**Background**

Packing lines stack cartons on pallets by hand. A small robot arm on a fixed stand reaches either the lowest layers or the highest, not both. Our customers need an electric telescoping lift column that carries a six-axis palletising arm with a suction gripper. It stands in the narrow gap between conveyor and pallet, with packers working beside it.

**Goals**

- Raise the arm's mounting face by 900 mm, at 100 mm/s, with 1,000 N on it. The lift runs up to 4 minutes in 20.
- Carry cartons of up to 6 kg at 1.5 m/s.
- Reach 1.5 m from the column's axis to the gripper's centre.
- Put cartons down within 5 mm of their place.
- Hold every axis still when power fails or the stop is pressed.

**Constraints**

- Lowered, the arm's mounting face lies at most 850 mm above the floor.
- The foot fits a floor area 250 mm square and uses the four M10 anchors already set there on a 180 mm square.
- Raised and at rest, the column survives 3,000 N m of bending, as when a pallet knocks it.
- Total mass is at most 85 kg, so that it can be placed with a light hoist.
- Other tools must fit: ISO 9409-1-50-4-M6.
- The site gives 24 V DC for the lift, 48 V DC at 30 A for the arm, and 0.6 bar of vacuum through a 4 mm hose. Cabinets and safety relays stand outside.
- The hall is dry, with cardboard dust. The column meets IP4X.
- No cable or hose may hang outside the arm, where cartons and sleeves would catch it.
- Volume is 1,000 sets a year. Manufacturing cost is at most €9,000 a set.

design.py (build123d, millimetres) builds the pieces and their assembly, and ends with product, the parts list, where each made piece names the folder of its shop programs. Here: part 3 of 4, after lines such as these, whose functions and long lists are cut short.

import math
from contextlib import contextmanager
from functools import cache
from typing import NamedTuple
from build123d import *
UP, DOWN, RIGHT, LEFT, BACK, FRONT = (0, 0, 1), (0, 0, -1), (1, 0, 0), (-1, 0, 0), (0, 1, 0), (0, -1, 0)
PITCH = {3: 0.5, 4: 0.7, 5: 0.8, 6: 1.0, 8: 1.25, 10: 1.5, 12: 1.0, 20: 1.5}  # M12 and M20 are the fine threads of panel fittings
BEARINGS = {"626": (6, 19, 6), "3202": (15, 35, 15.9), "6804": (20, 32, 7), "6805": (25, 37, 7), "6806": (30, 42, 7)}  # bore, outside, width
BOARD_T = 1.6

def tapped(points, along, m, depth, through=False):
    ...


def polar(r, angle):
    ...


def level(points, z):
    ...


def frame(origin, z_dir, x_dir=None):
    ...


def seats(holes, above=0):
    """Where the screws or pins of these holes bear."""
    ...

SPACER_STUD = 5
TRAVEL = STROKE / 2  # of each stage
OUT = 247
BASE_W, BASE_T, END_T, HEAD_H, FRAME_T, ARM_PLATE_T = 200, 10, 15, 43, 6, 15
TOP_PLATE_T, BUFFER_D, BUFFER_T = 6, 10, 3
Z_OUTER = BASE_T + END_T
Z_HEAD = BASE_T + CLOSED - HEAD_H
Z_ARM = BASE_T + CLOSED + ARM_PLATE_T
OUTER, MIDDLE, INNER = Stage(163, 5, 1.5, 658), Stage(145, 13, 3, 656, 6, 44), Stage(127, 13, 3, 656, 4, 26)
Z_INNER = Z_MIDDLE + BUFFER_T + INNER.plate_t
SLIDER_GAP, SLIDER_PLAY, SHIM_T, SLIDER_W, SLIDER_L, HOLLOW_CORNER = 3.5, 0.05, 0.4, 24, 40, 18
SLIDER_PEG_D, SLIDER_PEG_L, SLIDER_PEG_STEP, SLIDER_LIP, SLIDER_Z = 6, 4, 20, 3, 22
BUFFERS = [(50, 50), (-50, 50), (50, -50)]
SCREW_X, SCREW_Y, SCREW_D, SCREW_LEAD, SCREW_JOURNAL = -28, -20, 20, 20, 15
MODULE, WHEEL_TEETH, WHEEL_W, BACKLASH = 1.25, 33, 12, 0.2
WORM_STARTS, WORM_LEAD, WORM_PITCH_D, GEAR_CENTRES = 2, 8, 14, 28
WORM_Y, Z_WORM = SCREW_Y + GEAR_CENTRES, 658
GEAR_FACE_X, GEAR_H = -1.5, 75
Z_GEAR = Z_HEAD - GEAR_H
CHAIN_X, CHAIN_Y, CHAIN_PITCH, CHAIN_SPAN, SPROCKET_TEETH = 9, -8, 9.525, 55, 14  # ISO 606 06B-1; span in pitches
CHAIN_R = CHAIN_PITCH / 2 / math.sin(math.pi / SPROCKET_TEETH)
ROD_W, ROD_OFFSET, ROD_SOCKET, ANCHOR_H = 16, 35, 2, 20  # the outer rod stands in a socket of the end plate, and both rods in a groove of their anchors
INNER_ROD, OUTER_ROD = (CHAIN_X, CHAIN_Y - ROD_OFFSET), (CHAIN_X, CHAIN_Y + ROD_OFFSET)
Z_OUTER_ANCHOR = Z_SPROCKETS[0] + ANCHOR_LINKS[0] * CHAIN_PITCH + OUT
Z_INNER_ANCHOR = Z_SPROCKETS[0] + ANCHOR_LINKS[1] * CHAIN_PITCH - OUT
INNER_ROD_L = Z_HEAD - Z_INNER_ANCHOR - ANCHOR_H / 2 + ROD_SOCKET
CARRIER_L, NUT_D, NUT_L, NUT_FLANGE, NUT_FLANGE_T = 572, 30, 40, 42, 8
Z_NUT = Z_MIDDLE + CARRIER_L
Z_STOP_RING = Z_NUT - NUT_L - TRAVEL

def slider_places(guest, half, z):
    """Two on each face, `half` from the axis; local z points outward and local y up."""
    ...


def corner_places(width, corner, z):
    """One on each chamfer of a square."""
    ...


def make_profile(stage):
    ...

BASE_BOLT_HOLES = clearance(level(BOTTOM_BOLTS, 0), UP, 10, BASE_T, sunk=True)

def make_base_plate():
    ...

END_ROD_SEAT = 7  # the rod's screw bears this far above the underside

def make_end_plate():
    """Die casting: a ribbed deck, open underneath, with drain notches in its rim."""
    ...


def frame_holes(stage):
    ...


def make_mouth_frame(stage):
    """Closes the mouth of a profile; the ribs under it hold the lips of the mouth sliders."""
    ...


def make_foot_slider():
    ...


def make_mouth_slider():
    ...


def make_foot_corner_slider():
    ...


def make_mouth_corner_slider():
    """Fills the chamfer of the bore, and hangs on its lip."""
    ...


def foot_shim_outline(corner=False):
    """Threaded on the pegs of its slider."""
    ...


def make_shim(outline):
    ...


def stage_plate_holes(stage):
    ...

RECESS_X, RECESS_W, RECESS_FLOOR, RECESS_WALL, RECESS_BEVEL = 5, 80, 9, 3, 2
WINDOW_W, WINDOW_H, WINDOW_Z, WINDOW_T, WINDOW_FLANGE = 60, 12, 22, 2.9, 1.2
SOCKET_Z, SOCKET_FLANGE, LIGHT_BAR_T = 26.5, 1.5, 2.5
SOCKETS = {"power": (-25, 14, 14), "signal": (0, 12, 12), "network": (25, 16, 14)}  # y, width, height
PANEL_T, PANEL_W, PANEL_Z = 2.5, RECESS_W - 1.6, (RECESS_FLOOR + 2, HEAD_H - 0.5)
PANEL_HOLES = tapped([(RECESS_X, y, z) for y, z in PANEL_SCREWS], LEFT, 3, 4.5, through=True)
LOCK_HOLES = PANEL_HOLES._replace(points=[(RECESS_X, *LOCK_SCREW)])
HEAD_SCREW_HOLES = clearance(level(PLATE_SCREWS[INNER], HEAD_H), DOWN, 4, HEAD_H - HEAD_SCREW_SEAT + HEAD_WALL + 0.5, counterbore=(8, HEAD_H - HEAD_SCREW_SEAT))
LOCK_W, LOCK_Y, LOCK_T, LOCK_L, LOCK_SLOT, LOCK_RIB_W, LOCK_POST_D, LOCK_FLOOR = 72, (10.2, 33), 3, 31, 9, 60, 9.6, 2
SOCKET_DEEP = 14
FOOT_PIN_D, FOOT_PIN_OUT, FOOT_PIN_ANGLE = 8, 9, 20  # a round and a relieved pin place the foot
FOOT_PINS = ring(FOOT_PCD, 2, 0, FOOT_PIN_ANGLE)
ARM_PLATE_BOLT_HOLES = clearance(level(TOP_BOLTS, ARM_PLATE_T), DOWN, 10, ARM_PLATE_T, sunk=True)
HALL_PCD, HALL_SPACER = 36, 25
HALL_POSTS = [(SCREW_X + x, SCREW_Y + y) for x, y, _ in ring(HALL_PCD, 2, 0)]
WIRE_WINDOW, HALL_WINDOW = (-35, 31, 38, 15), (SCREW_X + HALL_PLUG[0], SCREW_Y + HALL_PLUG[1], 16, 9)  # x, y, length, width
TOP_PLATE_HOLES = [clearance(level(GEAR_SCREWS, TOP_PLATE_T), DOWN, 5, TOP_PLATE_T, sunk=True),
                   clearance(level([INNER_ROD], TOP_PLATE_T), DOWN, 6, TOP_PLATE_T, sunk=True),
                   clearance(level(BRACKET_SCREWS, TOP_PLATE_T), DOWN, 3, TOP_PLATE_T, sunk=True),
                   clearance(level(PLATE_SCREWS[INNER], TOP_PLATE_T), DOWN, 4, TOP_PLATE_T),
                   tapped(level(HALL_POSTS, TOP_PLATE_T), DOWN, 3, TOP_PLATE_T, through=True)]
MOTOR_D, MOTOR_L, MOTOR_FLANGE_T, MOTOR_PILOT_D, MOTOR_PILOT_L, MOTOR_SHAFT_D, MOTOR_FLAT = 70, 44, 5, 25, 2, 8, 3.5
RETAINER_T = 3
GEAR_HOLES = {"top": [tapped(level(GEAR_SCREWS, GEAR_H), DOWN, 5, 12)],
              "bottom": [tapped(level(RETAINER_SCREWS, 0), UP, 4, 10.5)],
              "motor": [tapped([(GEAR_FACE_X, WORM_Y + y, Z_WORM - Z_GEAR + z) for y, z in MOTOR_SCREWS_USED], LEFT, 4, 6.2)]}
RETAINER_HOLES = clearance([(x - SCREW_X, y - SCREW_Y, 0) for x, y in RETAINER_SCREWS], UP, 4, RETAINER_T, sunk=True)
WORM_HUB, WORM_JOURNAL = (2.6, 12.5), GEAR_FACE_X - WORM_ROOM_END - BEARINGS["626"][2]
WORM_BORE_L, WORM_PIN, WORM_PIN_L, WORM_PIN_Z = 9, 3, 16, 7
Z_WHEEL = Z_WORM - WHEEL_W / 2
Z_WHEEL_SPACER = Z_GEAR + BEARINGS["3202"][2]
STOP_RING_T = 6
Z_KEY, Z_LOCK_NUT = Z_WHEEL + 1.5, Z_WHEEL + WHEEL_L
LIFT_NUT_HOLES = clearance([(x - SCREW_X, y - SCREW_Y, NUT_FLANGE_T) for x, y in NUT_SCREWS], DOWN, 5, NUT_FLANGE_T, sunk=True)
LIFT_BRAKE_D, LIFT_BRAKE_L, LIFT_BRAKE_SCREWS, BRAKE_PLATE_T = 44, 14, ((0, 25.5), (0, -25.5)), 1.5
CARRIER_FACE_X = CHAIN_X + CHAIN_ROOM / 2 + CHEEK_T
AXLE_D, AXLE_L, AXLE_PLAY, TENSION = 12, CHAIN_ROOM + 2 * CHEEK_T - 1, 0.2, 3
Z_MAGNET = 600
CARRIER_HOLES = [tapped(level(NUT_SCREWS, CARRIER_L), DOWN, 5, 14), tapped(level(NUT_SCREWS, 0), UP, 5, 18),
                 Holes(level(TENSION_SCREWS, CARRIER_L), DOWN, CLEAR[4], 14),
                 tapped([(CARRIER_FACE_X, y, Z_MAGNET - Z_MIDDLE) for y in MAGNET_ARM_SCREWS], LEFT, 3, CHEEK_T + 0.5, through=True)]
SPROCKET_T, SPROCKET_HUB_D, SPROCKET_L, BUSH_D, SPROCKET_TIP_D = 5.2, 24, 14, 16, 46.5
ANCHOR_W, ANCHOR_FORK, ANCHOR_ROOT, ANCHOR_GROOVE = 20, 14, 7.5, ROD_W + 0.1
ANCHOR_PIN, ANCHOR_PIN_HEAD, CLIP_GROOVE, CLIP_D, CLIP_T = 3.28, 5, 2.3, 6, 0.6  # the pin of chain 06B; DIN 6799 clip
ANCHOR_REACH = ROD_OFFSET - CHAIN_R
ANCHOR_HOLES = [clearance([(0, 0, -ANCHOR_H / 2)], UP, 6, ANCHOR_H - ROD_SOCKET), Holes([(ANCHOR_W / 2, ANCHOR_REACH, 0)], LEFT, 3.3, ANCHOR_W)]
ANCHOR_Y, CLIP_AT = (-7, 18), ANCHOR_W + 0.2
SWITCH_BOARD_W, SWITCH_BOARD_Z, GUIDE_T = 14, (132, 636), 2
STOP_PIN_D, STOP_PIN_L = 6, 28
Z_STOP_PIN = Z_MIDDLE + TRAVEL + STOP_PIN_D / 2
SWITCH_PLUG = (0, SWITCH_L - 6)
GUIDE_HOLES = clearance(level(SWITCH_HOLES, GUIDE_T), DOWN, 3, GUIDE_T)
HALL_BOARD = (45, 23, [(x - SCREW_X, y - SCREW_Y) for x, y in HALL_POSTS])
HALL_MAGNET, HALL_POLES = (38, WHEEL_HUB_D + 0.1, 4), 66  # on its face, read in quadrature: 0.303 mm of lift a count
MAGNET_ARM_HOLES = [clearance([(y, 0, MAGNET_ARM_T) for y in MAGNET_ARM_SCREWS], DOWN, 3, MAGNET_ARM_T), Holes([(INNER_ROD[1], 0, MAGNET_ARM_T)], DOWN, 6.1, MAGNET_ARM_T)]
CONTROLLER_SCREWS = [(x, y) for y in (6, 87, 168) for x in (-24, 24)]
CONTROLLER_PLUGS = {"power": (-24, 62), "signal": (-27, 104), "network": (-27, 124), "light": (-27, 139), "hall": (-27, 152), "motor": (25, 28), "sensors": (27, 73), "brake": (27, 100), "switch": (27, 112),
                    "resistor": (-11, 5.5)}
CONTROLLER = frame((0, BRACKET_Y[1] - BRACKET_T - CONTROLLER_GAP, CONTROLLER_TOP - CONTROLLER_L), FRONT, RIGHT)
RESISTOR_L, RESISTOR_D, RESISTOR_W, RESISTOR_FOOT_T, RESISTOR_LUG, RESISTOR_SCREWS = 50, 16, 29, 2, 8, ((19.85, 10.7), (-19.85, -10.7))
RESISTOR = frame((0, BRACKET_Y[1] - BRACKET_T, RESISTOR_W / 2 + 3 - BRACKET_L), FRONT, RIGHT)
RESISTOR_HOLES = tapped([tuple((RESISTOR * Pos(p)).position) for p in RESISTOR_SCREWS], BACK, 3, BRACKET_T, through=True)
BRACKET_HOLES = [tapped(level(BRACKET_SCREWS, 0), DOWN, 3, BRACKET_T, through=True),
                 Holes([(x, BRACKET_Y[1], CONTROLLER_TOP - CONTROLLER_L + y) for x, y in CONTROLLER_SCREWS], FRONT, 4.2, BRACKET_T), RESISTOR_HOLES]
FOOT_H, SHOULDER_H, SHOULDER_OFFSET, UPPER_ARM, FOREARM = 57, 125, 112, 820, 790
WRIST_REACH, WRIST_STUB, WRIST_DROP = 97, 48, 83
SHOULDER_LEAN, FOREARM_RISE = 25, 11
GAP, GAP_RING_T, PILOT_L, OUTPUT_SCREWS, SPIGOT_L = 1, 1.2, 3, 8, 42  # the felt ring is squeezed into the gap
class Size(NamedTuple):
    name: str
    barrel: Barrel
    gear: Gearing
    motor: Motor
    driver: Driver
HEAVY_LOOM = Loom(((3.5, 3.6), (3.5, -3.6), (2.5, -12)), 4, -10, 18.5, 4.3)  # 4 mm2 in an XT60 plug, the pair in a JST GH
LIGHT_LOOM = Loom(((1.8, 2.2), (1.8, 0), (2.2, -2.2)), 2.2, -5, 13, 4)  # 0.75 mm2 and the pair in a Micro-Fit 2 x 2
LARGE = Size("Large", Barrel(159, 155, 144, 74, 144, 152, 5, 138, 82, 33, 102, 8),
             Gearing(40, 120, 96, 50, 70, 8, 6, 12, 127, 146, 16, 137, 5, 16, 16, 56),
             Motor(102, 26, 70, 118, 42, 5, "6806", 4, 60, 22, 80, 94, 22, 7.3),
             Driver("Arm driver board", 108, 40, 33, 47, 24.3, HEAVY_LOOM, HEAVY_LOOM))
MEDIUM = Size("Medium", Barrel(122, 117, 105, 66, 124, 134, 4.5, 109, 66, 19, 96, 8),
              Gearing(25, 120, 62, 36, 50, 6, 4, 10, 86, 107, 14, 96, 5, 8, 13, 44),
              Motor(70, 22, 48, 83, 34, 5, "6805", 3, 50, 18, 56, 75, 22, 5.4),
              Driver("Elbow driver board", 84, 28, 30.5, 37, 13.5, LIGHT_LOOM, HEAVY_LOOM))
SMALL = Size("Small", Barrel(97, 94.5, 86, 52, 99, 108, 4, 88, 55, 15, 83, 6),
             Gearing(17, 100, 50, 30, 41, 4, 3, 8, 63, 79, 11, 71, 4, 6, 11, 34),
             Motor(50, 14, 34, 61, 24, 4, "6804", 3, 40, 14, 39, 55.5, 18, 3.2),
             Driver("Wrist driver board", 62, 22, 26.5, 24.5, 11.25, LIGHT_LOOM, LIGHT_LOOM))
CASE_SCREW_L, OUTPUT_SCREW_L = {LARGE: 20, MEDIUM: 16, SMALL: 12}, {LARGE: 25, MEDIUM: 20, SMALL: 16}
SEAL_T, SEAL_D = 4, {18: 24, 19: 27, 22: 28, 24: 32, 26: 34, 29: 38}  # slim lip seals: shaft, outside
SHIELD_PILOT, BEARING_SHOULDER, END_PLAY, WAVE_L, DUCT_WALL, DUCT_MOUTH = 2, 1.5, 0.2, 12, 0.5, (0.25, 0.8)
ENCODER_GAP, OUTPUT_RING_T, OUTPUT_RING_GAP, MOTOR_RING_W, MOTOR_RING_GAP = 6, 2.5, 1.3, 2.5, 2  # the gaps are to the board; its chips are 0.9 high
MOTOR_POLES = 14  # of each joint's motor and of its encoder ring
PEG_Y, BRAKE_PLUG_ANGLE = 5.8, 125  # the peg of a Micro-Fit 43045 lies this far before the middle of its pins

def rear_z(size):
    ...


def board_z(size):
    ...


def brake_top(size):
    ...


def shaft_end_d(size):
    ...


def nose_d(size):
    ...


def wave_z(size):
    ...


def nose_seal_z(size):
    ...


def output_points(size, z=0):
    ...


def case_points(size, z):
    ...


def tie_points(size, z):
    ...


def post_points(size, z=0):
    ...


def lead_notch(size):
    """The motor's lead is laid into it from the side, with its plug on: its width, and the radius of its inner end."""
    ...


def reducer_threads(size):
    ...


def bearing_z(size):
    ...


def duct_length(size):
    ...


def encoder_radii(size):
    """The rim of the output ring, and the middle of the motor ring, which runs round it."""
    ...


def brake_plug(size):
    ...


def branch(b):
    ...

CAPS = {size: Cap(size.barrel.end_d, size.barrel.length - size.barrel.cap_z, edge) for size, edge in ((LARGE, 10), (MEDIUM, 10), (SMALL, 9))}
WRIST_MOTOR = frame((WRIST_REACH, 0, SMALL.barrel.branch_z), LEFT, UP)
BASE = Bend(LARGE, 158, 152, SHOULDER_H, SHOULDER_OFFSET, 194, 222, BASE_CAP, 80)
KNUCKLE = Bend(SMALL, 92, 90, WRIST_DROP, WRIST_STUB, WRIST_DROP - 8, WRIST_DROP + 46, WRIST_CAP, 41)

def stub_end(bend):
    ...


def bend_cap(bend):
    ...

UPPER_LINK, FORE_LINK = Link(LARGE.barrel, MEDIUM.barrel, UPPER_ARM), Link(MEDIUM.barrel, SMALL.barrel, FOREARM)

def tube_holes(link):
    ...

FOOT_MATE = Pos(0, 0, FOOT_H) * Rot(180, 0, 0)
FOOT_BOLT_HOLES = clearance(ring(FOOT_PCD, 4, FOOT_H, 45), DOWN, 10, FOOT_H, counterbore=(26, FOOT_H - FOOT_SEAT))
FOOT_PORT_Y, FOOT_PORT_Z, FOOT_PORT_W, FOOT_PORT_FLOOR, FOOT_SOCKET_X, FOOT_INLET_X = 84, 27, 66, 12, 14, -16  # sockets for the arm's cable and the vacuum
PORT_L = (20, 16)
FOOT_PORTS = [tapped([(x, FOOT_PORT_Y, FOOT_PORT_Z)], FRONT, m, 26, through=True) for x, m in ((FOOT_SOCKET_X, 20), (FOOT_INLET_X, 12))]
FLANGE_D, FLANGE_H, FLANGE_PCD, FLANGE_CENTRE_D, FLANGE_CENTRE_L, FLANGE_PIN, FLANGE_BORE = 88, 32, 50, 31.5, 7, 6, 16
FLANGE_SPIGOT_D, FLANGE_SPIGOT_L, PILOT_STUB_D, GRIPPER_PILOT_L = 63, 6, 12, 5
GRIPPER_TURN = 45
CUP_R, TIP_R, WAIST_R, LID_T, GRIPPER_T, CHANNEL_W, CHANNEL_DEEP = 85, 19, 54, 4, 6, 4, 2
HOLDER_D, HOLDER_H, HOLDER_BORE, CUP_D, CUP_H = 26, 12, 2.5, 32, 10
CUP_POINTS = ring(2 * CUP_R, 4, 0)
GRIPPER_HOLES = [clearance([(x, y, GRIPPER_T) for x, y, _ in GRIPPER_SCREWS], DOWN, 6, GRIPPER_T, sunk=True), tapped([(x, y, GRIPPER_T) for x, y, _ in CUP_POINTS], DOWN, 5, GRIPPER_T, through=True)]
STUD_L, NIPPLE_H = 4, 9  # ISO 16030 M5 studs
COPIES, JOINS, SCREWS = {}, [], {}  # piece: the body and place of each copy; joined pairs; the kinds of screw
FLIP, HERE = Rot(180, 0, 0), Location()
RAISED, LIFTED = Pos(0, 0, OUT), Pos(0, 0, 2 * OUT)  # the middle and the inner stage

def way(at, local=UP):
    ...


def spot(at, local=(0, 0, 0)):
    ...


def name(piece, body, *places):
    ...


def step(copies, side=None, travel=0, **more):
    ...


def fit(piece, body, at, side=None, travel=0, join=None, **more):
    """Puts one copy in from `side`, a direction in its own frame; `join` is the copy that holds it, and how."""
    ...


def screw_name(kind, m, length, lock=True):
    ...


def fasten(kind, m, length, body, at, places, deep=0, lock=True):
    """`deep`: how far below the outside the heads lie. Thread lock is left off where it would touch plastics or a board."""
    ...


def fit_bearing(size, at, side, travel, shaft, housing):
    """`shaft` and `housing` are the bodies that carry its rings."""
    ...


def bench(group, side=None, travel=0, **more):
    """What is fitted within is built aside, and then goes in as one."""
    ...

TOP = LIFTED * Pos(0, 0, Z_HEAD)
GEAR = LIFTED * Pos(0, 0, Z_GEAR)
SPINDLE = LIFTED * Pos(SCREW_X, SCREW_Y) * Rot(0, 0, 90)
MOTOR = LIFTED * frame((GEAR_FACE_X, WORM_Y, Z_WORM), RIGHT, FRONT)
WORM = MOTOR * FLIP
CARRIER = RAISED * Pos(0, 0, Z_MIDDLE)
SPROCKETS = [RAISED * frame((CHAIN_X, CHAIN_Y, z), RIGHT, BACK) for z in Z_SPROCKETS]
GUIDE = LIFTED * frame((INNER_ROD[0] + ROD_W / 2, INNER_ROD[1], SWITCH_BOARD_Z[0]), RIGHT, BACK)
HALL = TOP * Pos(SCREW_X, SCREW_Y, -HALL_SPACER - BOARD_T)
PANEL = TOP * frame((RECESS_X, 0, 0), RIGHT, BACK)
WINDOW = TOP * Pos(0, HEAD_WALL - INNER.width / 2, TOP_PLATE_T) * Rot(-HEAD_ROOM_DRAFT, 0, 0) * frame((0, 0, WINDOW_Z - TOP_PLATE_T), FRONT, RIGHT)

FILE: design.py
def fit_gear():
    """The worm gear with its motor, and the lead screw that hangs from it."""
    fit("Gear housing", "inner stage", GEAR)
    fit_bearing("626", WORM * Pos(0, 0, WORM_JOURNAL), DOWN, 55, "worm", "inner stage")
    fit_bearing("3202", SPINDLE * Pos(0, 0, Z_GEAR), DOWN, 18, "lead screw", "inner stage")
    retainer = GEAR * Pos(SCREW_X, SCREW_Y, -RETAINER_T)
    fit("Bearing retainer", "inner stage", retainer, DOWN, 5)
    fasten("Sunk screw", 4, 12, "inner stage", retainer, seats(RETAINER_HOLES))
    screw, nut = name("Lead screw", "lead screw", SPINDLE * Pos(0, 0, Z_GEAR)) + name("Lift nut", "middle stage", RAISED * Pos(SCREW_X, SCREW_Y, Z_NUT))
    step([screw, nut], DOWN, GEAR_H)
    fit("Wheel spacer", "lead screw", SPINDLE * Pos(0, 0, Z_WHEEL_SPACER), UP, GEAR_H)
    fit("Key", "lead screw", SPINDLE * Pos(0, 0, Z_KEY), join=(screw, "press"), path=[[0, 4, 0], [0, 0, 50]])
    wheel = fit("Worm wheel", "lead screw", SPINDLE * Pos(0, 0, Z_WHEEL), UP, 50)
    fit("Ring magnet", "lead screw", SPINDLE * Pos(0, 0, Z_WHEEL + WHEEL_W), UP, 35, (wheel, "glue"))
    fit("Wheel nut, thread lock", "lead screw", SPINDLE * Pos(0, 0, Z_LOCK_NUT), UP, 30)
    stop = SPINDLE * Pos(0, 0, Z_STOP_RING - STOP_RING_T)
    fit("Stop ring", "lead screw", stop, DOWN, 5)
    fasten("Cap screw", 6, 20, "lead screw", stop, [FLIP])
    with bench("lift motor", RIGHT, 55, lead=WORM_LEAD, at=spot(MOTOR)):
        _, rotor = motor = name("Lift motor", "inner stage", MOTOR) + name("Lift rotor", "worm", MOTOR)
        step(motor)
        tail = MOTOR * Pos(0, 0, MOTOR_L)
        _, disc = brake = name("Lift brake", "inner stage", tail) + name("Lift brake disc", "worm", tail)
        step(brake, RIGHT, 10)
        JOINS.append([disc, rotor, "glue"])
        fasten("Cap screw", 3, 6, "inner stage", tail, [Pos(x, y, BRAKE_PLATE_T) for x, y in LIFT_BRAKE_SCREWS])
        worm = fit("Worm", "worm", WORM, UP, 12)
        fit(f"Dowel {WORM_PIN}x{WORM_PIN_L}", "worm", WORM * frame((-WORM_PIN_L / 2, 0, WORM_PIN_Z), RIGHT), UP, WORM_PIN_L + 2, (worm, "press"))
    fasten("Cap screw", 4, 10, "inner stage", GEAR, seats(GEAR_HOLES["motor"][0], MOTOR_FLANGE_T))


def fit_carrier():
    """The lower axle is h8 and the stop pin of the outer rod is m6, both in H7 and set with retaining compound."""
    carrier = fit("Carrier", "middle stage", CARRIER)
    for body, at in zip(("lower sprocket", "upper sprocket"), SPROCKETS):
        with bench(body, FRONT, 45):
            sprocket = fit("Sprocket", body, at)
            fit("Sprocket bush", body, at * Pos(0, 0, -SPROCKET_L / 2), UP, SPROCKET_L + 1, (sprocket, "press"))
    fit("Dowel 12x30", "middle stage", SPROCKETS[0] * Pos(0, 0, -AXLE_L / 2), UP, AXLE_L + 2, (carrier, "glue"))
    fit("Tension axle", "middle stage", SPROCKETS[1] * Rot(0, 0, 90), UP, AXLE_L + 2)
    fasten("Cap screw", 4, 25, "middle stage", CARRIER, seats(CARRIER_HOLES[2]))
    fit("Chain", "middle stage", SPROCKETS[0], in_place="opened")
    arm = RAISED * frame((CARRIER_FACE_X, 0, Z_MAGNET), RIGHT, BACK)
    with bench("magnet arm", RIGHT, 5):
        holder = fit("Magnet arm", "middle stage", arm)
        fit("Switch magnet", "middle stage", arm * Pos(MAGNET_ARM_HOLES[1].points[0][0], 0), UP, 5, (holder, "glue"))
    fasten("Cap screw", 3, 10, "middle stage", arm, seats(MAGNET_ARM_HOLES[0]))


def fit_anchor(body, at):
    """Returns the frame of its pin, whose head lies toward +x."""
    fit("Chain anchor", body, at, DOWN, 5)
    fasten("Cap screw", 6, 35, body, at, seats(ANCHOR_HOLES[0]))
    return at * frame((ANCHOR_W / 2, ANCHOR_REACH, 0), RIGHT, UP)


def fit_anchor_pin(body, at):
    fit("Anchor pin", body, at, UP, ANCHOR_W + 4)
    fit("Anchor clip", body, at * Pos(0, 0, -CLIP_AT - CLIP_T), LEFT, CLIP_D)


def fit_lift_drive():
    """All that hangs from the top plate."""
    fit_gear()
    with bench("top plate", UP, 30):
        plate = fit("Top plate", "inner stage", TOP)
        for piece, window in (("Wire grommet", WIRE_WINDOW), ("Hall lead grommet", HALL_WINDOW)):
            fit(piece, "inner stage", TOP * Pos(*window[:2], TOP_PLATE_T), UP, TOP_PLATE_T + 1, (plate, "press"))
        for post in HALL_POSTS:
            fit(f"Spacer M3x{HALL_SPACER}", "inner stage", TOP * Pos(post) * FLIP, UP, 8)
        fit("Hall board", "inner stage", HALL, DOWN, 5)
        fasten("Button screw", 3, 8, "inner stage", HALL, [Pos(p) * FLIP for p in HALL_BOARD[2]], lock=False)
    fasten("Sunk screw", 5, 16, "inner stage", TOP, seats(TOP_PLATE_HOLES[0]))
    with bench("carrier", DOWN, CARRIER_L):
        fit_carrier()
    fasten("Sunk screw", 5, 20, "middle stage", RAISED * Pos(SCREW_X, SCREW_Y, Z_NUT), seats(LIFT_NUT_HOLES))
    with bench("inner rod", FRONT, 30):
        fit("Inner rod", "inner stage", TOP * Pos(*INNER_ROD, -INNER_ROD_L))
        fit("Board guide", "inner stage", GUIDE, UP, 5)
        fit("Switch board", "inner stage", GUIDE * Pos(0, 0, GUIDE_T), UP, 5)
        fasten("Button screw", 3, 8, "inner stage", GUIDE, seats(GUIDE_HOLES, BOARD_T), lock=False)
        pin = fit_anchor("inner stage", LIFTED * Pos(*INNER_ROD, Z_INNER_ANCHOR))
    fasten("Sunk screw", 6, 20, "inner stage", TOP, seats(TOP_PLATE_HOLES[1]))
    fit_anchor_pin("inner stage", pin)
    with bench("outer rod", BACK, 30):
        rod = fit("Outer rod", "outer stage", Pos(*OUTER_ROD, Z_OUTER - ROD_SOCKET))
        fit("Stop pin", "outer stage", frame((OUTER_ROD[0] - STOP_PIN_L / 2, OUTER_ROD[1], Z_STOP_PIN), RIGHT), UP, STOP_PIN_L, (rod, "glue"))
        pin = fit_anchor("outer stage", Pos(*OUTER_ROD, Z_OUTER_ANCHOR) * FLIP)
    fit_anchor_pin("outer stage", pin)
    board = TOP * CONTROLLER
    with bench("controller", BACK, 30):
        bracket = fit("Controller bracket", "inner stage", TOP)
        for seat in seats(BRACKET_HOLES[1]):
            fit("Standoff", "inner stage", TOP * seat * FLIP, DOWN, 8, (bracket, "press"))
        fit("Braking resistor", "inner stage", TOP * RESISTOR, UP, 5)
        fasten("Cap screw", 3, 6, "inner stage", TOP, seats(RESISTOR_HOLES, RESISTOR_FOOT_T))
        fit("Thermal pad", "inner stage", board, UP, 5, (bracket, "glue"))
        fit("Controller board", "inner stage", board, UP, 5)
        fasten("Cap screw", 3, 6, "inner stage", board, [Pos(x, y, BOARD_T) for x, y in CONTROLLER_SCREWS], lock=False)
    fasten("Sunk screw", 3, 10, "inner stage", TOP, seats(TOP_PLATE_HOLES[2]))


def fit_head():
    head = fit("Head", "inner stage", TOP)
    window = fit("Light window", "inner stage", WINDOW, DOWN, 8, (head, "glue"))
    fit("Light bar", "inner stage", WINDOW * Pos(0, 0, -WINDOW_FLANGE), DOWN, 5, (window, "glue"))
    for socket, (y, _, _) in SOCKETS.items():
        fit(f"{socket.capitalize()} socket", "inner stage", PANEL * Pos(y, SOCKET_Z), UP, 80)
    fit("Socket panel", "inner stage", PANEL, UP, 65)
    fasten("Button screw", 3, 8, "inner stage", TOP, seats(PANEL_HOLES, SOCKET_FLANGE + PANEL_T), lock=False)
    fit("Cable lock", "inner stage", PANEL * Pos(0, 0, SOCKET_FLANGE + PANEL_T + LOCK_L) * Rot(0, 180, 0), DOWN, 60)
    fasten("Cap screw", 3, 10, "inner stage", TOP, seats(LOCK_HOLES, SOCKET_FLANGE + PANEL_T + LOCK_FLOOR), 55, lock=False)


def fit_slider(piece, shim, body, at, join=None, **way_in):
    """The shim goes onto the slider's back, where grease keeps it, and both go in as one; `at` lies on the profile's wall."""
    with bench(f"{piece.lower()} {len(COPIES.get(piece, [])) + 1}", **way_in):
        fit(piece, body, at * Pos(0, 0, SHIM_T), join=join)
        fit(shim, body, at, DOWN, SLIDER_PEG_L + 1)


def fit_profile(piece, stage, body, at):
    profile = fit(piece, body, at)
    for kind, places in (("Foot", slider_places(stage, stage.width / 2, SLIDER_Z)), ("Foot corner", corner_places(stage.width, stage.corner, SLIDER_Z))):
        for place in places:
            fit_slider(f"{kind} slider", f"{kind} shim", body, at * place, (profile, "press"), side=way(at * place), travel=SLIDER_PEG_L + 1)


def fit_stage_plate(piece, stage, body, end, travel):
    at = end * Pos(0, 0, -stage.plate_t)
    plate = fit(piece, body, at, DOWN, travel)
    for m, length, holes in zip((4, 5), (16, 20), stage_plate_holes(stage)):
        fasten("Sunk screw", m, length, body, at, seats(holes))
    for place in BUFFERS:
        fit("Buffer", body, at * Pos(place), DOWN, 5, (plate, "glue"))


def fit_mouth(piece, stage, guest, body, end, travel):
    bore = guest.width + 2 * SLIDER_GAP
    for slider, places in (("Mouth slider", slider_places(guest, bore / 2, 0)), ("Mouth corner slider", corner_places(bore, HOLLOW_CORNER, 0))):
        for place in places:  # laid against the stage within, and pushed down
            fit_slider(slider, "Mouth shim", body, end * place * Rot(0, 180, 0), path=[[0, 0, SLIDER_L + 5], [10 * v for v in way(place)]])
    fit(piece, body, end, UP, travel)
    fasten("Sunk screw", 3, 12, body, end, seats(frame_holes(stage)), lock=False)


def fit_column():
    inner, middle, outer = LIFTED * Pos(0, 0, Z_INNER), CARRIER, Pos(0, 0, Z_OUTER)
    fit_profile("Inner profile", INNER, "inner stage", inner)
    fit_stage_plate("Inner plate", INNER, "inner stage", inner, 5)
    with bench("lift drive", UP, Z_HEAD + 2 * OUT):
        fit_lift_drive()
    with bench("head", UP, 12):
        fit_head()
    fasten("Cap screw", 4, 50, "inner stage", TOP, seats(HEAD_SCREW_HOLES))
    with bench("middle profile", DOWN, MIDDLE.length + OUT + 20):
        fit_profile("Middle profile", MIDDLE, "middle stage", middle)
    fit_stage_plate("Middle plate", MIDDLE, "middle stage", middle, OUT + 20)
    fit_mouth("Upper frame", MIDDLE, INNER, "middle stage", middle * Pos(0, 0, MIDDLE.length), OUT + HEAD_H + 20)
    fit("Outer profile", "outer stage", outer, DOWN, OUTER.length + 10)
    fit_mouth("Lower frame", OUTER, MIDDLE, "outer stage", outer * Pos(0, 0, OUTER.length), 2 * OUT + HEAD_H + 20)
    fit("End plate", "outer stage", Pos(0, 0, BASE_T), DOWN, 5)
    fasten("Cap screw", 6, 20, "outer stage", Pos(*OUTER_ROD, BASE_T + END_ROD_SEAT), [FLIP])
    fit("Base plate", "outer stage", HERE, DOWN, 5)
    fasten("Sunk screw", 10, 45, "outer stage", HERE, seats(BASE_BOLT_HOLES))
    top = TOP * Pos(0, 0, HEAD_H)
    with bench("arm plate", UP, 5):
        plate = fit("Arm plate", "inner stage", top)
        for piece, at in zip((f"Dowel {FOOT_PIN_D}x{ARM_PLATE_T + FOOT_PIN_OUT}", "Relieved pin"), FOOT_PINS):
            fit(piece, "inner stage", top * Pos(at) * Rot(0, 0, FOOT_PIN_ANGLE), UP, ARM_PLATE_T + 1, (plate, "press"))
    fasten("Sunk screw", 10, 80, "inner stage", top, seats(ARM_PLATE_BOLT_HOLES))


class Joint(NamedTuple):
    """`at` places the reducer's case, on the body `case`; `mate` the wall that its output is screwed to, on the body `link`."""
    name: str
    size: Size
    at: Location
    mate: Location
    case: str
    link: str


FOOT = LIFTED * Pos(0, 0, Z_ARM)
ELBOW_ANGLE = 90 - SHOULDER_LEAN + FOREARM_RISE  # between the upper arm and the forearm
TURRET = FOOT * frame((0, 0, FOOT_H), UP, FRONT)
SHOULDER = TURRET * stub_end(BASE) * FLIP * Rot(0, 0, -SHOULDER_LEAN)
ELBOW = SHOULDER * Pos(UPPER_ARM, 0, LARGE.barrel.branch_z - MEDIUM.barrel.branch_z) * Rot(0, 0, 180)
FOREARM_ROOT = ELBOW * Rot(0, 0, -ELBOW_ANGLE) * FLIP
FOREARM_TIP = FOREARM_ROOT * Pos(FOREARM, 0, MEDIUM.barrel.branch_z - SMALL.barrel.branch_z) * Rot(0, 0, 180)
WRIST = FOREARM_TIP * FLIP * Rot(0, 0, 180 + FOREARM_RISE)

HAND = WRIST * WRIST_MOTOR * Rot(0, 0, -90) * FLIP * stub_end(KNUCKLE).inverse()
FLANGE = HAND * Rot(0, 0, GRIPPER_TURN) * FLIP
JOINTS = [Joint("base", LARGE, TURRET, FOOT * FOOT_MATE, "turret", "inner stage"),
          Joint("shoulder", LARGE, SHOULDER, TURRET * stub_end(BASE), "upper arm", "turret"),
          Joint("elbow", MEDIUM, ELBOW, FOREARM_ROOT, "upper arm", "forearm"),
          Joint("wrist 1", SMALL, FOREARM_TIP, WRIST, "forearm", "wrist"),
          Joint("wrist 2", SMALL, WRIST * WRIST_MOTOR, HAND * stub_end(KNUCKLE), "wrist", "knuckle"),
          Joint("wrist 3", SMALL, HAND, FLANGE, "knuckle", "tool")]
DRIVE_PARTS = {}  # joint: its stator, rotor, wave generator, reducer case and reducer output
DOWEL_L, DOWEL_IN = 10, 6


def fit_joint_drive(joint):
    """Reducer, motor, brake, encoders and board, stacked from the output up."""
    size, at, case, link, rotor_body = joint.size, joint.at, joint.case, joint.link, joint.name + " rotor"
    g, m, out, of = size.gear, size.motor, joint.mate * FLIP, lambda part: f"{size.name} {part}"
    up, (front, rear), sleeve_z = lambda z: at * Pos(0, 0, z), bearing_z(size), g.face_z + m.shield_t
    housing, output = reducer = name(of("reducer case"), case, at) + name(of("reducer output"), link, out)
    step(reducer + name(of("reducer seal"), link, out * Pos(0, 0, nose_seal_z(size))))
    # The reducer is still open at the back, so the anvil stands on the floor of its cup
    fit(f"Dowel {g.dowel_d}x{DOWEL_L}", link, out * Pos(g.output_pcd / 2, 0, DOWEL_IN - DOWEL_L), DOWN, DOWEL_L, (output, "press"))
    duct = fit(of("cable duct"), link, out * Pos(0, 0, -PILOT_L), UP, g.face_z + 10, (output, "glue"))
    with bench(joint.name + " motor", way(at), duct_length(size)):  # built round its shaft, so that each press has an end of the shaft to stand on
        shaft = fit(of("rotor shaft"), rotor_body, at)
        rotor = fit(of("rotor"), rotor_body, up(sleeve_z + (m.sleeve_l - m.stack) / 2), UP, duct_length(size), (shaft, "glue"))
        bearings = [fit_bearing(m.bearing, up(z), side, 40, rotor_body, case) for z, side in ((front, DOWN), (rear, UP))]
        JOINS.extend([inner, shaft, "press"] for inner, _ in bearings)
        with bench(joint.name + " front shield", way(at, DOWN), 40):
            lid = fit(of("front shield"), case, up(g.face_z))
            fit(of("shaft seal"), case, up(g.face_z) * FLIP, UP, SEAL_T + 1, (lid, "press"))
        wave = fit(of("wave generator"), rotor_body, up(wave_z(size)), DOWN, WAVE_L + 10, (shaft, "press"))  # a stop on the ram sets its depth
        with bench(joint.name + " stator", way(at), duct_length(size)):
            sleeve = fit(of("motor sleeve"), case, up(sleeve_z))
            stator = fit(of("stator"), case, up(sleeve_z + m.sleeve_l / 2), UP, m.sleeve_l, (sleeve, "glue"))
        fit(of("end shield"), case, up(rear_z(size)) * Rot(0, 180, 0), DOWN, 45, (bearings[1][1], "glue"))
        _, disc = brake = name(of("brake"), case, up(rear_z(size))) + name(of("brake disc"), rotor_body, up(rear_z(size)))
        step(brake, way(at), 35)
        JOINS.append([disc, shaft, "press"])
        step(name(f"Spacer M3x{m.post_l}", case, *[at * Pos(p) for p in post_points(size, rear_z(size) + BRAKE_PLATE_T)]), way(at), 8)
    fasten("Cap screw", m.tie_m, m.tie_l, case, at, [Pos(p) for p in tie_points(size, rear_z(size))])
    fit(of("motor encoder ring"), rotor_body, up(brake_top(size)), UP, 12, (shaft, "glue"))
    fit(of("output encoder ring"), link, out * Pos(0, 0, board_z(size) - OUTPUT_RING_GAP - OUTPUT_RING_T), UP, 6, (duct, "glue"))
    fit(size.driver.name, case, up(board_z(size)), UP, 5)
    fasten("Cap screw", 3, 6, case, at, [Pos(p) for p in post_points(size, board_z(size) + BOARD_T)], lock=False)
    DRIVE_PARTS[joint.name] = stator, rotor, wave, housing, output


def fit_joint(joint, housing):
    """The drive goes into its housing from the output side."""
    size, g = joint.size, joint.size.gear
    with bench(joint.name + " drive", way(joint.at, DOWN), board_z(size) + 15):
        fit_joint_drive(joint)
    fasten("Cap screw", g.case_m, CASE_SCREW_L[size], joint.case, joint.at, [Pos(p) * FLIP for p in case_points(size, GAP + 1 + g.case_m)])
    fit(f"{size.name} gap ring", joint.case, joint.at * Pos(0, 0, GAP - GAP_RING_T), DOWN, 8, (housing, "glue"))


def fit_link(joint, piece, at, deep):
    """Screws the next housing to a joint's output."""
    g = joint.size.gear
    link, = name(piece, joint.link, at)
    step([link], way(joint.mate), 8)
    fasten("Cap screw", g.output_m, OUTPUT_SCREW_L[joint.size], joint.link, joint.mate, [Pos(p) for p in output_points(joint.size, g.wall)], deep)
    return link


def fit_tube(piece, link, body, root, root_at, tip_piece, tip_at):
    """A tube on the spigot of one housing, the next housing in its other end, and the cuffs over the screws."""
    at = root_at * branch(link.wide) * Pos(0, 0, link.wide.tube_from)
    tube_ = fit(piece, body, at, UP, SPIGOT_L + 3, (root, "glue"))
    tip = fit(tip_piece, body, tip_at, LEFT, SPIGOT_L + 3, (tube_, "glue"))
    for holes in tube_holes(link):
        fasten("Sunk screw", 5, 10, body, at, seats(holes))
    for barrel, place in ((link.wide, root_at), (link.narrow, tip_at)):
        size = next(s for s in CAPS if s.barrel is barrel)
        fit(f"{size.name} cuff", body, place, join=(tube_, "glue"), in_place="opened")
    return tip


def fit_gripper():
    lid_at = FLANGE * Pos(0, 0, FLANGE_H)
    plate_at = lid_at * Pos(0, 0, LID_T)
    with bench("gripper", way(FLANGE), 20):
        plate = fit("Gripper plate", "tool", plate_at)
        lid = fit("Gripper lid", "tool", lid_at, DOWN, 5, (plate, "glue"))
        fit("Gripper pilot", "tool", lid_at, DOWN, LID_T + 1, (lid, "glue"))
        fit(f"Dowel {FLANGE_PIN}x{DOWEL_L}", "tool", lid_at * Pos(FLANGE_PCD / 2, 0, LID_T - DOWEL_L), DOWN, LID_T + 1, (lid, "glue"))
        fit("Hose nipple", "tool", lid_at * Pos(0, 0, -GRIPPER_PILOT_L) * FLIP, UP, 5)
        for x, y, _ in CUP_POINTS:
            holder = fit("Cup holder", "tool", plate_at * Pos(x, y, GRIPPER_T), UP, 7)
            fit("Suction cup", "tool", plate_at * Pos(x, y, GRIPPER_T + HOLDER_H), UP, 7, (holder, "snap"))
    fasten("Sunk screw", 6, 20, "tool", plate_at, seats(GRIPPER_HOLES[0]))


def fit_arm():
    """From the shoulder down to the foot, then out to the tool."""
    base, shoulder, elbow, wrist_1, wrist_2, wrist_3 = JOINTS
    shoulder_housing = fit("Shoulder housing", "upper arm", SHOULDER)
    fit_joint(shoulder, shoulder_housing)
    turret = fit_link(shoulder, "Base housing", TURRET, BASE.stub_l + BASE.cap_x)
    fit_joint(base, turret)
    fit_link(base, "Foot", FOOT, FOOT_H)
    for piece, holes in zip(("Arm socket", "Vacuum inlet"), FOOT_PORTS):
        fit(piece, "inner stage", FOOT * seats(holes)[0], UP, 30)
    elbow_housing = fit_tube("Upper arm tube", UPPER_LINK, "upper arm", shoulder_housing, SHOULDER, "Elbow housing", ELBOW)
    fit_joint(elbow, elbow_housing)
    root = fit_link(elbow, "Forearm root", FOREARM_ROOT, MEDIUM.barrel.cap_z)
    tip = fit_tube("Forearm tube", FORE_LINK, "forearm", root, FOREARM_ROOT, "Forearm tip", FOREARM_TIP)
    fit_joint(wrist_1, tip)
    wrist = fit_link(wrist_1, "Wrist housing", WRIST, SMALL.barrel.cap_z)
    fit("Wrist sleeve", "wrist", WRIST, RIGHT, WRIST_REACH, (wrist, "glue"))
    fit_joint(wrist_2, wrist)
    knuckle = fit_link(wrist_2, "Knuckle", HAND, KNUCKLE.stub_l + KNUCKLE.cap_x)
    fit_joint(wrist_3, knuckle)
    fit_link(wrist_3, "Tool flange", FLANGE, FLANGE_H)
    fit_gripper()
    for size, body, at, housing in ((LARGE, "upper arm", SHOULDER, shoulder_housing), (MEDIUM, "upper arm", ELBOW, elbow_housing), (MEDIUM, "forearm", FOREARM_ROOT, root),
                                    (SMALL, "forearm", FOREARM_TIP, tip), (SMALL, "wrist", WRIST, wrist)):
        fit(f"{size.name} cap", body, at * Pos(0, 0, size.barrel.cap_z) * Rot(0, 0, 45), UP, 12, (housing, "snap"))
    fit("Base cap", "turret", TURRET * bend_cap(BASE) * Rot(0, 0, 225), UP, 12, (turret, "snap"))
    fit("Knuckle cap", "knuckle", HAND * bend_cap(KNUCKLE) * Rot(0, 0, 225), UP, 12, (knuckle, "snap"))


with bench("column"):
    fit_column()
with bench("arm", UP, FOOT_PIN_OUT + 3):
    fit_arm()
for bolt in seats(FOOT_BOLT_HOLES):
    step(name(screw_name("Cap screw", 10, 25), "inner stage", FOOT * bolt), path=[[0, 0, 35], [3 * bolt.position.X, 3 * bolt.position.Y, 0]])


# ---------------------------------------------------------------- Cables and the vacuum hose
BEND = 3.3  # radius of a bend, in diameters
PLUG_H, HOSE_D = 5, 4
MOTOR_PLUG_H = (17.5, 8.5)  # the back of the mated plug, and its socket's mouth
CORE_FINISH = ("red rubber", "black rubber", "green rubber")
CORES_Y, HOSE_Y, LOOP_H, HOSE_H, BRANCH_ANGLE = 1.5, -3.5, 9, 11.5, -35  # in a duct; above a board; the way into a branch
NIPPLE_Z = FLANGE_H - GRIPPER_PILOT_L - NIPPLE_H


def on(body, at, *points):
    return [(body, Vector(spot(at, p))) for p in points]


def cable(d, finish, *runs):
    """Runs from corner to corner, and rounds each one."""
    path = [point for run in runs for point in run]
    heading = [(b - a).normalized() for (_, a), (_, b) in zip(path, path[1:])]
    through = [(*path[0], heading[0])]
    for (body, corner), before, after in zip(path[1:], heading, heading[1:]):
        lead = BEND * d * math.tan(math.radians(before.get_angle(after)) / 2)
        through += [(body, corner - before * lead, before), (body, corner + after * lead, after)] if lead > 0.5 else [(body, corner, after)]
    through.append((*path[-1], heading[-1]))
    kept = [b for a, b in zip(through, through[1:]) if (b[1] - a[1]).length > 0.5]
    return {"d": d, "finish": finish, "through": [[body, [round(v, 2) for v in p], [round(v, 3) for v in to]] for body, p, to in through[:1] + kept]}


def column_cables():
    def lead(d, finish, plug, *points, aside=0):
        x, y, z = spot(CONTROLLER, (*CONTROLLER_PLUGS[plug], BOARD_T + PLUG_H))
        return cable(d, finish, on("inner stage", TOP * Pos(aside, 0), *points, (x, y - 3.8 * d, z), (x, y, z)))

    def socket(kind, x):
        y = SOCKETS[kind][0]
        return [(RECESS_X - SOCKET_DEEP, y, SOCKET_Z)] + [(x, y, SOCKET_Z)] * (kind != "network") + [(x, WIRE_WINDOW[1], SOCKET_Z), (x, WIRE_WINDOW[1], -12)]

    hall, axis, light = HALL_WINDOW[:2], Z_WORM - Z_HEAD, spot(TOP.inverse() * WINDOW, (-20, 0, -WINDOW_FLANGE - LIGHT_BAR_T))
    switch, lug = spot(TOP.inverse() * GUIDE, (*SWITCH_PLUG, GUIDE_T + BOARD_T + PLUG_H)), RESISTOR_L / 2 + RESISTOR_LUG - 2
    return [lead(5.5, "brown rubber", "power", *socket("power", -46), (-46, WIRE_WINDOW[1], -70)),
            lead(4, "grey rubber", "signal", *socket("signal", -38), (-38, WIRE_WINDOW[1], -55)),
            lead(4, "green rubber", "network", *socket("network", -31)),
            *[lead(1.2, finish, "light", light, (-20, -30, 20), (-24, 33, 20), (-24, 33, -12), aside=aside) for finish, aside in (("red rubber", -2), ("black rubber", 2))],
            lead(2, "black rubber", "hall", (*hall, PLUG_H - HALL_SPACER), (*hall, 12), (-25, 28, 12), (-25, 28, -12)),
            lead(5.5, "black rubber", "motor", (33, WORM_Y + 10, axis - 33.4), (33, WORM_Y + 10, -105)),
            lead(2.5, "grey rubber", "sensors", (40, WORM_Y + 18, axis - 29.8), (40, WORM_Y + 18, -90)),
            lead(2, "black rubber", "brake", (51, WORM_Y + 15, axis - 16), (51, WORM_Y + 15, -72)),
            lead(2, "black rubber", "switch", switch, (45, *switch[1:]), (45, -18, -82), (45, 20, -82)),
            *[lead(1.8, "white rubber", "resistor", spot(RESISTOR, (side * lug, 0, RESISTOR_D / 2)), spot(RESISTOR, (side * lug, 14, 20)), aside=1.5 * side) for side in (-1, 1)]]


def board_top(joint):
    return board_z(joint.size) + BOARD_T


def core_x(loom, k):
    """Where core `k` lies in a duct."""
    return loom.pitch * (1 - k)


def in_duct(joint, x, y):
    """Only the duct's ends hold what runs through it."""
    return on(joint.link, joint.at, (x, y, -PILOT_L)) + on(joint.case, joint.at, (x, y, duct_length(joint.size) - PILOT_L))


def below(joint, x, y, z):
    return on(joint.link, joint.at, (x, y, z))


def plug_end(joint, side, k):
    """Where core `k` leaves the plug toward the duct (side -1) or the branch (1), and the y of a bend close behind it."""
    driver = joint.size.driver
    loom = driver.link_loom if side > 0 else driver.duct_loom
    return (side * (driver.plug_x + loom.cores[k][1]), loom.rear_y, board_top(joint) + loom.height), loom.rear_y + BEND * loom.cores[0][0] + 2


def duct_to_plug(joint, k):
    """Through the duct, and round in a loop that gives the length which a turn of the joint takes up."""
    loom, top = joint.size.driver.duct_loom, board_top(joint) + LOOP_H
    x, ((to, rear, z), bend) = core_x(loom, k), plug_end(joint, -1, k)
    return in_duct(joint, x, CORES_Y) + on(joint.case, joint.at, (x, CORES_Y, top), (x, bend + loom.pitch + x, top), (to, bend + loom.pitch + x, z), (to, rear, z))


def plug_to_branch(joint, k):
    """Down past the board, out over the end shield and along the tube."""
    size, ((x, rear, z), _) = joint.size, plug_end(joint, 1, k)
    loom, drop, out = size.driver.link_loom, size.driver.drop_y, size.barrel.tube_from - 4
    low, y = z - 2 * BEND * max(d for d, _ in loom.cores) - 0.1, drop + (out - x) * math.tan(math.radians(BRANCH_ANGLE))
    return on(joint.case, joint.at, (x, rear, z), (x, drop, z), (x, drop, low), (out, y, low), (220, y, size.barrel.branch_z + core_x(loom, k)))


def hose_to_branch(joint):
    """Through the duct, over the board, down past its edge and along the tube."""
    size, top = joint.size, board_top(joint) + HOSE_H
    (x, y), low = polar(size.driver.d / 2 + HOSE_D - 0.3, BRANCH_ANGLE), top - 2 * BEND * HOSE_D - 0.1
    return in_duct(joint, 0, HOSE_Y) + on(joint.case, joint.at, (0, HOSE_Y, top), (x, y, top), (x, y, low), (x + 45, -14, low), (220, -14, size.barrel.branch_z + 12))


def harness(k):
    """Core `k` of the six runs from the socket in the foot to the last board."""
    base, shoulder, elbow, wrist_1, wrist_2, wrist_3 = JOINTS
    thick, thin = core_x(HEAVY_LOOM, k), core_x(LIGHT_LOOM, k)
    inlet = on("inner stage", FOOT, (FOOT_SOCKET_X, FOOT_PORT_Y - PORT_L[0], FOOT_PORT_Z - thick)) + below(base, thick, CORES_Y, FOOT_PORT_Z - thick - FOOT_H)
    ((x, rear, z), bend), far = plug_end(base, 1, k), 72 - thick
    turret = on("turret", TURRET, (x, rear, z), (x, bend + 4 - thick, z), (far, bend + 4 - thick, z)) + below(shoulder, thick, CORES_Y, far - SHOULDER_OFFSET)
    forearm = below(elbow, thin, CORES_Y, -MEDIUM.barrel.branch_z) + on("forearm", FOREARM_ROOT, (150, -thin, MEDIUM.barrel.branch_z))
    (x, rear, z), bend = plug_end(wrist_2, 1, k)
    wrist = below(wrist_1, thin, CORES_Y, -9) + on("wrist", wrist_2.at, (x, bend, z + 24 + thin), (x, bend, z), (x, rear, z))
    (x, rear, z), bend = plug_end(wrist_3, -1, k)
    knuckle = below(wrist_2, thin, CORES_Y, -11.5) + on("knuckle", HAND, (32, 8 + thin, z + 11), (0, bend + 3 + thin, z + 9), (x, bend + 3 + thin, z), (x, rear, z))
    heavy = [inlet + duct_to_plug(base, k), turret + duct_to_plug(shoulder, k), plug_to_branch(shoulder, k) + plug_to_branch(elbow, k)[::-1]]
    light = [duct_to_plug(elbow, k)[::-1] + forearm + plug_to_branch(wrist_1, k)[::-1], duct_to_plug(wrist_1, k)[::-1] + wrist, duct_to_plug(wrist_2, k)[::-1] + knuckle]
    return [cable(loom.cores[k][0], CORE_FINISH[k], run) for loom, runs in ((HEAVY_LOOM, heavy), (LIGHT_LOOM, light)) for run in runs]


def vacuum_hose():
    """Clamped only at its ends, so that each joint's twist spreads along the links."""
    base, shoulder, elbow, wrist_1, wrist_2, wrist_3 = JOINTS
    duct, under, top = lambda joint: in_duct(joint, 0, HOSE_Y), lambda joint, z: below(joint, 0, HOSE_Y, z), board_top(base) + HOSE_H + 5
    return cable(HOSE_D, "blue rubber", on("inner stage", FOOT, (FOOT_INLET_X, FOOT_PORT_Y - PORT_L[1], FOOT_PORT_Z)), under(base, FOOT_PORT_Z - FOOT_H), duct(base),
                 on("turret", TURRET, (0, HOSE_Y, top), (60, -12, top)), under(shoulder, -18), hose_to_branch(shoulder), hose_to_branch(elbow)[::-1],
                 under(elbow, 10 - MEDIUM.barrel.branch_z), on("forearm", FOREARM_ROOT, (150, 0, MEDIUM.barrel.branch_z - 10)), hose_to_branch(wrist_1)[::-1],
                 under(wrist_1, -9), on("wrist", wrist_2.at, (0, HOSE_Y, WRIST_REACH + 14)), duct(wrist_2)[::-1],
                 under(wrist_2, -17), on("knuckle", HAND, (KNUCKLE.stub_l - 17, HOSE_Y, WRIST_DROP + 31), (0, HOSE_Y, WRIST_DROP + 31)),
                 duct(wrist_3)[::-1], on("tool", FLANGE, (0, 0, NIPPLE_Z - 2), (0, 0, NIPPLE_Z)))


def joint_leads(joint):
    """The motor's lead, in a glass-silk sleeve, and the brake's."""
    size, m, board = joint.size, joint.size.motor, board_z(joint.size)
    winding, plug = rear_z(size) - m.shield_t - SHIELD_PILOT - 1, brake_plug(size)
    return [cable(m.lead_d, "red rubber", on(joint.case, joint.at, (0, -lead_notch(size)[1], winding), *[(0, -size.driver.motor_r, board - h) for h in MOTOR_PLUG_H])),
            cable(1.2, "white rubber", on(joint.case, joint.at, (*polar(m.brake_d / 2, BRAKE_PLUG_ANGLE), rear_z(size) + 4), (*plug, board - PLUG_H - 4), (*plug, board - PLUG_H)))]


def arm_cables():
    return [run for k in range(3) for run in harness(k)] + [lead for joint in JOINTS for lead in joint_leads(joint)] + [vacuum_hose()]


def copies(piece, shape):
    return [at * shape for _, at in COPIES[piece]]


# ---------------------------------------------------------------- What is made, and what is bought
def made(material, finish, *pieces):
    return {piece: {"folder": piece.lower().replace(" ", "_"), "material": material, "finish": finish} for piece in pieces}


def bought(what, material, finish, grams, *threads):
    return {"bought": what, "material": material, "finish": finish, "grams": grams, **({"threads": list(threads)} if threads else {})}


def thread(male, m, start, end, pitch=None):
    return {"male": male, "d": m, "pitch": pitch or PITCH[m], "from": list(start), "to": list(end)}


def threads(*patterns):
    return [thread(False, h.d, p, Vector(p) + Vector(h.along) * h.depth) for h in patterns for p in h.points]


def each_size(part):
    return [f"{size.name} {part}" for size in CAPS]


class Rating(NamedTuple):
    """Of a joint size: the lasting and the repeated peak torque of its reducer, and the motor and brake that go with them."""
    rated: float
    peak: float
    speed: float
    watts: float
    brake: float
    reducer_grams: tuple  # case, output, wave generator
    motor_grams: tuple  # stator, rotor
    brake_grams: tuple  # body, disc


RATINGS = {LARGE: Rating(330, 480, 120, 950, 5, (2800, 1550, 450), (760, 340), (600, 70)),
           MEDIUM: Rating(140, 217, 150, 520, 2, (880, 450, 140), (300, 130), (240, 30)),
           SMALL: Rating(31, 70, 210, 180, 0.32, (400, 200, 55), (105, 45), (80, 12))}


def joint_units(size):
    g, m, rating, end, (rim, middle) = size.gear, size.motor, RATINGS[size], shaft_end_d(size), encoder_radii(size)
    reducer = f"strain wave reducer size {g.size}, ratio {g.ratio}, with crossed roller bearing"
    motor = f"frameless brushless torque motor {m.stator_d} x {m.stack}, 48 V {rating.watts} W, {MOTOR_POLES} poles"
    brake = f"spring-applied brake 24 V, {rating.brake} N m"
    output, ties = reducer_threads(size)
    units = {"reducer case": bought(reducer, "steel", "blackened steel", rating.reducer_grams[0], *threads(ties)),
             "reducer output": bought(reducer, "steel", "steel", rating.reducer_grams[1], *threads(output)),
             "wave generator": bought(reducer, "steel", "steel", rating.reducer_grams[2]),
             "reducer seal": bought(reducer, "rubber NBR", "black rubber", round(nose_d(size) / 9, 1)),
             "shaft seal": bought(f"rotary lip seal NBR {end} x {SEAL_D[end]} x {SEAL_T}", "rubber NBR", "black rubber", round(end / 8, 1)),
             "stator": bought(motor, "steel", "copper", rating.motor_grams[0]), "rotor": bought(motor, "steel", "nickel", rating.motor_grams[1]),
             "brake": bought(brake, "steel", "zinc steel", rating.brake_grams[0]), "brake disc": bought(brake, "steel", "dark grey paint", rating.brake_grams[1]),
             "motor encoder ring": bought(f"magnetic encoder ring on hub, bonded NdFeB, {MOTOR_POLES} poles on its face, bore {end}", "steel", "blackened steel", int(middle ** 2 / 25.5)),
             "output encoder ring": bought(f"absolute magnetic encoder ring, nonius tracks for iC-MU, bore {m.duct_d}", "steel", "blackened steel", round(rim ** 2 / 26))}
    return {f"{size.name} {part}": unit for part, unit in units.items()}


BRIGHT, GREY, BLACK = "#e9eaec", "#a4a5a7", "#2b2b2d"
LEAD_SCREW, LIFT_BRAKE = "lead screw Tr20x20 with bronze flange nut", "spring-applied brake 24 V, 0.6 N m"
LIFT_MOTOR = "flat brushless motor 70 x 44, 24 V 240 W at 20% duty, 2500 rpm, 1.7 N m peak, with Hall sensors and a bearing for 1000 N of thrust"
PIECES = {
    **made("structural steel S355", "blackened steel", "Base plate"),
    **made("aluminium 6063-T6", BRIGHT + " anodised aluminium", "Outer profile", "Middle profile", "Inner profile"),
    **made("aluminium 6063-T6", "aluminium", "Gear housing", "Carrier"),
    **made("stainless steel 304", "steel", *each_size("cable duct")),
    **made("aluminium A380", "#9a9da1 paint", "End plate", "Head"),
    **made("ABS", "#c9cacc plastic", "Lower frame", "Upper frame"),
    **made("acetal (POM)", "white plastic", "Foot slider", "Mouth slider", "Foot corner slider", "Mouth corner slider"),
    **made("PET", "clear", "Foot shim", "Foot corner shim", "Mouth shim"),
    **made("mild steel S235", "zinc steel", "Middle plate", "Inner plate", "Top plate", "Bearing retainer", "Inner rod", "Outer rod"),
    **made("free-cutting steel 11SMnPb30", "steel", "Wheel spacer", "Stop ring", "Chain anchor"),
    **made("steel C45", "steel", "Sprocket", "Tension axle", *each_size("rotor shaft")),
    **made("case-hardening steel 16MnCr5", "steel", "Worm"),
    **made("PC", "#7ee04a plastic", "Light window"),
    **made("ABS", "black plastic", "Socket panel"),
    **made("PA6-GF30", "black plastic", "Cable lock"),
    **made("PVC", "grey plastic", "Board guide"),
    **made("aluminium 5052-H32", "aluminium", "Magnet arm", "Controller bracket"),
    **made("FR4", "green plastic", "Controller board", "Hall board", "Switch board", *[size.driver.name for size in CAPS]),
    **made("aluminium 6061-T6", "aluminium", "Arm plate", "Tool flange", "Gripper pilot", *each_size("front shield"), *each_size("end shield"), *each_size("motor sleeve")),
    **made("aluminium 6061-T6", BLACK + " anodised aluminium", "Gripper plate", "Gripper lid"),
    **made("aluminium A356", "aluminium", "Foot"),
    **made("aluminium A356", BRIGHT + " paint", "Upper arm tube", "Forearm tube"),
    **made("aluminium A356", BLACK + " paint", "Base housing", "Knuckle"),
    **made("aluminium A356", GREY + " paint", "Shoulder housing", "Elbow housing", "Forearm root", "Forearm tip", "Wrist housing"),
    **made("ABS", GREY + " plastic", *each_size("cap")),
    **made("ABS", BLACK + " plastic", "Base cap", "Knuckle cap"),
    **made("rubber EPDM", "black rubber", *each_size("cuff"), "Wrist sleeve"),
    **made("felt", "dark grey felt", *each_size("gap ring")),
    "Lead screw": bought(LEAD_SCREW, "steel", "steel", 1150, thread(True, 12, (0, 0, Z_LOCK_NUT - Z_GEAR + 8), (0, 0, Z_LOCK_NUT - Z_GEAR - 2), 1),
                         thread(False, 6, (0, 0, Z_STOP_RING - Z_GEAR), (0, 0, Z_STOP_RING - Z_GEAR + 16))),
    "Lift nut": bought(LEAD_SCREW, "bronze", "bronze", 230),
    "Lift motor": bought(LIFT_MOTOR, "steel", "black paint", 620, *threads(tapped(level(LIFT_BRAKE_SCREWS, MOTOR_L), DOWN, 3, 6))),
    "Lift rotor": bought(LIFT_MOTOR, "steel", "steel", 280),
    "Lift brake": bought(LIFT_BRAKE, "steel", "zinc steel", 115),
    "Lift brake disc": bought(LIFT_BRAKE, "steel", "dark grey paint", 15),
    "Worm wheel": bought(f"throated worm wheel CuSn12Ni, {WHEEL_TEETH} teeth, module {MODULE}, two starts, centres {GEAR_CENTRES}, bore {SCREW_JOURNAL} with keyway", "bronze", "bronze", 140),
    "Braking resistor": bought("wirewound resistor in aluminium case, 10 ohms 50 W", "aluminium", "gold", 30),
    "Chain": bought(f"roller chain ISO 606 06B-1, {2 * CHAIN_SPAN + SPROCKET_TEETH} links", "steel", "blackened steel", 480),
    "Sprocket bush": bought("sintered bronze bush 12 x 16 x 14", "bronze", "bronze", 8),
    "Key": bought("parallel key DIN 6885 A 5 x 5 x 14", "steel", "steel", 3),
    "Ring magnet": bought(f"anisotropic ferrite encoder ring magnet 38 x 26 x 4, {HALL_POLES} poles on its face", "ferrite", "dark grey paint", 11),
    "Thermal pad": bought("silicone thermal pad 40 x 32 x 3.5, 3 W/mK", "silicone", "pink rubber", 12),
    "Light bar": bought("LED light bar, green, 24 V 0.3 W", "PC", "#7ee04a plastic", 2),
    "Power socket": bought("keyed panel socket, 6 poles, 9 A a pole", "PA6", "black plastic", 6),
    "Signal socket": bought("keyed panel socket, 9 poles", "PA6", "black plastic", 5),
    "Network socket": bought("shielded RJ45 panel socket", "PA6", "nickel", 7),
    "Arm socket": bought("keyed round socket M20x1.5 for the arm's cable, 48 V 30 A and data", "brass", "nickel", 55, thread(True, 20, (0, 0, 0), (0, 0, -PORT_L[0]))),
    "Vacuum inlet": bought("push-in bulkhead fitting M12x1 for 4 mm hose", "brass", "nickel", 18, thread(True, 12, (0, 0, 0), (0, 0, -PORT_L[1]))),
    "Hose nipple": bought("swivel hose nipple M5 with seal", "brass", "nickel", 2, thread(True, 5, (0, 0, 0), (0, 0, -STUD_L))),
    "Cup holder": bought("suction cup holder M5 with seal and barb", "aluminium", "chrome", 16, thread(True, 5, (0, 0, 0), (0, 0, -STUD_L))),
    "Suction cup": bought(f"bellows suction cup {CUP_D} mm", "silicone", "#e4e4e4 plastic", 3),
    "Wheel nut, thread lock": {"bought": "ISO4035 M12x1"}, "Buffer": {"bought": "FOOT 10x3"}, "Switch magnet": {"bought": "MAGNET 6x3"}, "Standoff": {"bought": "STANDOFF M3x6"},
    "Wire grommet": bought("oblong grommet for a slot of 38 x 15", "rubber", "black rubber", 1),
    "Hall lead grommet": bought("oblong grommet for a slot of 16 x 9", "rubber", "black rubber", 0.4),
    "Anchor pin": bought("hardened extended pin for roller chain 06B-1, with head and groove", "steel", "steel", 1.6), "Anchor clip": {"bought": f"DIN6799 {CLIP_GROOVE}"},
    "Relieved pin": bought(f"relieved locating dowel pin {FOOT_PIN_D} x {ARM_PLATE_T + FOOT_PIN_OUT}, hardened and ground, shank p6", "steel", "steel", 8),
    "Stop pin": {"bought": f"ISO2338 {STOP_PIN_D}x{STOP_PIN_L}"},
    **{piece: {"bought": "ISO2338 " + piece.split()[1]} for piece in COPIES if piece.startswith("Dowel")},
    "Dowel 12x30": bought(f"parallel pin ISO 2338, {AXLE_D} h8 x {AXLE_L}", "steel", "steel", 26),
    **{f"Spacer M3x{length}": bought(f"hex spacer M3 x {length}, male and female", "brass", "nickel", round(length * 0.16), thread(True, 3, (0, 0, 0), (0, 0, -SPACER_STUD)),
                                     thread(False, 3, (0, 0, length), (0, 0, length - 7))) for length in {HALL_SPACER, *(size.motor.post_l for size in CAPS)}},
    **{f"Bearing {size} {part} ring": {"bought": f"BEARING {size}"} for size in BEARINGS if size not in ("3202", "6806") for part in ("inner", "outer")},
    **{f"Bearing 3202 {part} ring": bought("double-row angular contact ball bearing 3202 2RS", "steel", "steel", grams) for part, grams in (("inner", 19), ("outer", 47))},
    **{f"Bearing 6806 {part} ring": bought("deep groove ball bearing 6806 2Z", "steel", "steel", grams) for part, grams in (("inner", 9), ("outer", 17))},
    **{piece: {"bought": standard} for piece, standard in SCREWS.items()},
    **{piece: unit for size in CAPS for piece, unit in joint_units(size).items()}}
BODIES = {"outer stage": []}
for piece, places in COPIES.items():
    for number, (body, _) in enumerate(places, 1):
        BODIES.setdefault(body, []).append(f"{piece}-{number}")


def hinge(joint, on, moves, at, **more):
    return {"name": joint, "type": "hinge", "on": on, "moves": moves, "at": spot(at), "axis": way(at), **more}


def slide(joint, on, moves):
    return {"name": joint, "type": "slide", "on": on, "moves": moves, "at": [0, 0, Z_OUTER + OUTER.length], "axis": list(UP), "range": [-OUT, TRAVEL - OUT]}


def carries_case(joint):
    """The base and the shoulder carry their reducer's case on the link that moves."""
    return joint.size is LARGE


def arm_hinges(joint):
    bent = ELBOW_ANGLE - 180
    on, moves = (joint.link, joint.case) if carries_case(joint) else (joint.case, joint.link)
    return [hinge(joint.name, on, moves, joint.at, range=[bent - 160, bent + 160] if joint.name == "elbow" else [-360, 360]),
            hinge(joint.name + " rotor", joint.case, joint.name + " rotor", joint.at)]


SPROCKET_TURN = -math.degrees(1 / CHAIN_R)  # degrees for a millimetre of each stage


if __name__ == "__main__":
    assembly = Compound(children=[
        *copies("Base plate", make_base_plate()),  # Base plate
        *copies("End plate", make_end_plate()),  # End plate
        *copies("Outer profile", make_profile(OUTER)),  # Outer profile
        *copies("Middle profile", make_profile(MIDDLE)),  # Middle profile
        *copies("Inner profile", make_profile(INNER)),  # Inner profile
        *copies("Lower frame", make_mouth_frame(OUTER)),  # Lower frame
        *copies("Upper frame", make_mouth_frame(MIDDLE)),  # Upper frame
        *copies("Foot slider", make_foot_slider()),  # Foot slider
        *copies("Mouth slider", make_mouth_slider()),  # Mouth slider
        *copies("Foot corner slider", make_foot_corner_slider()),  # Foot corner slider
        *copies("Mouth corner slider", make_mouth_corner_slider()),  # Mouth corner slider
        *copies("Foot shim", make_shim(foot_shim_outline())),  # Foot shim
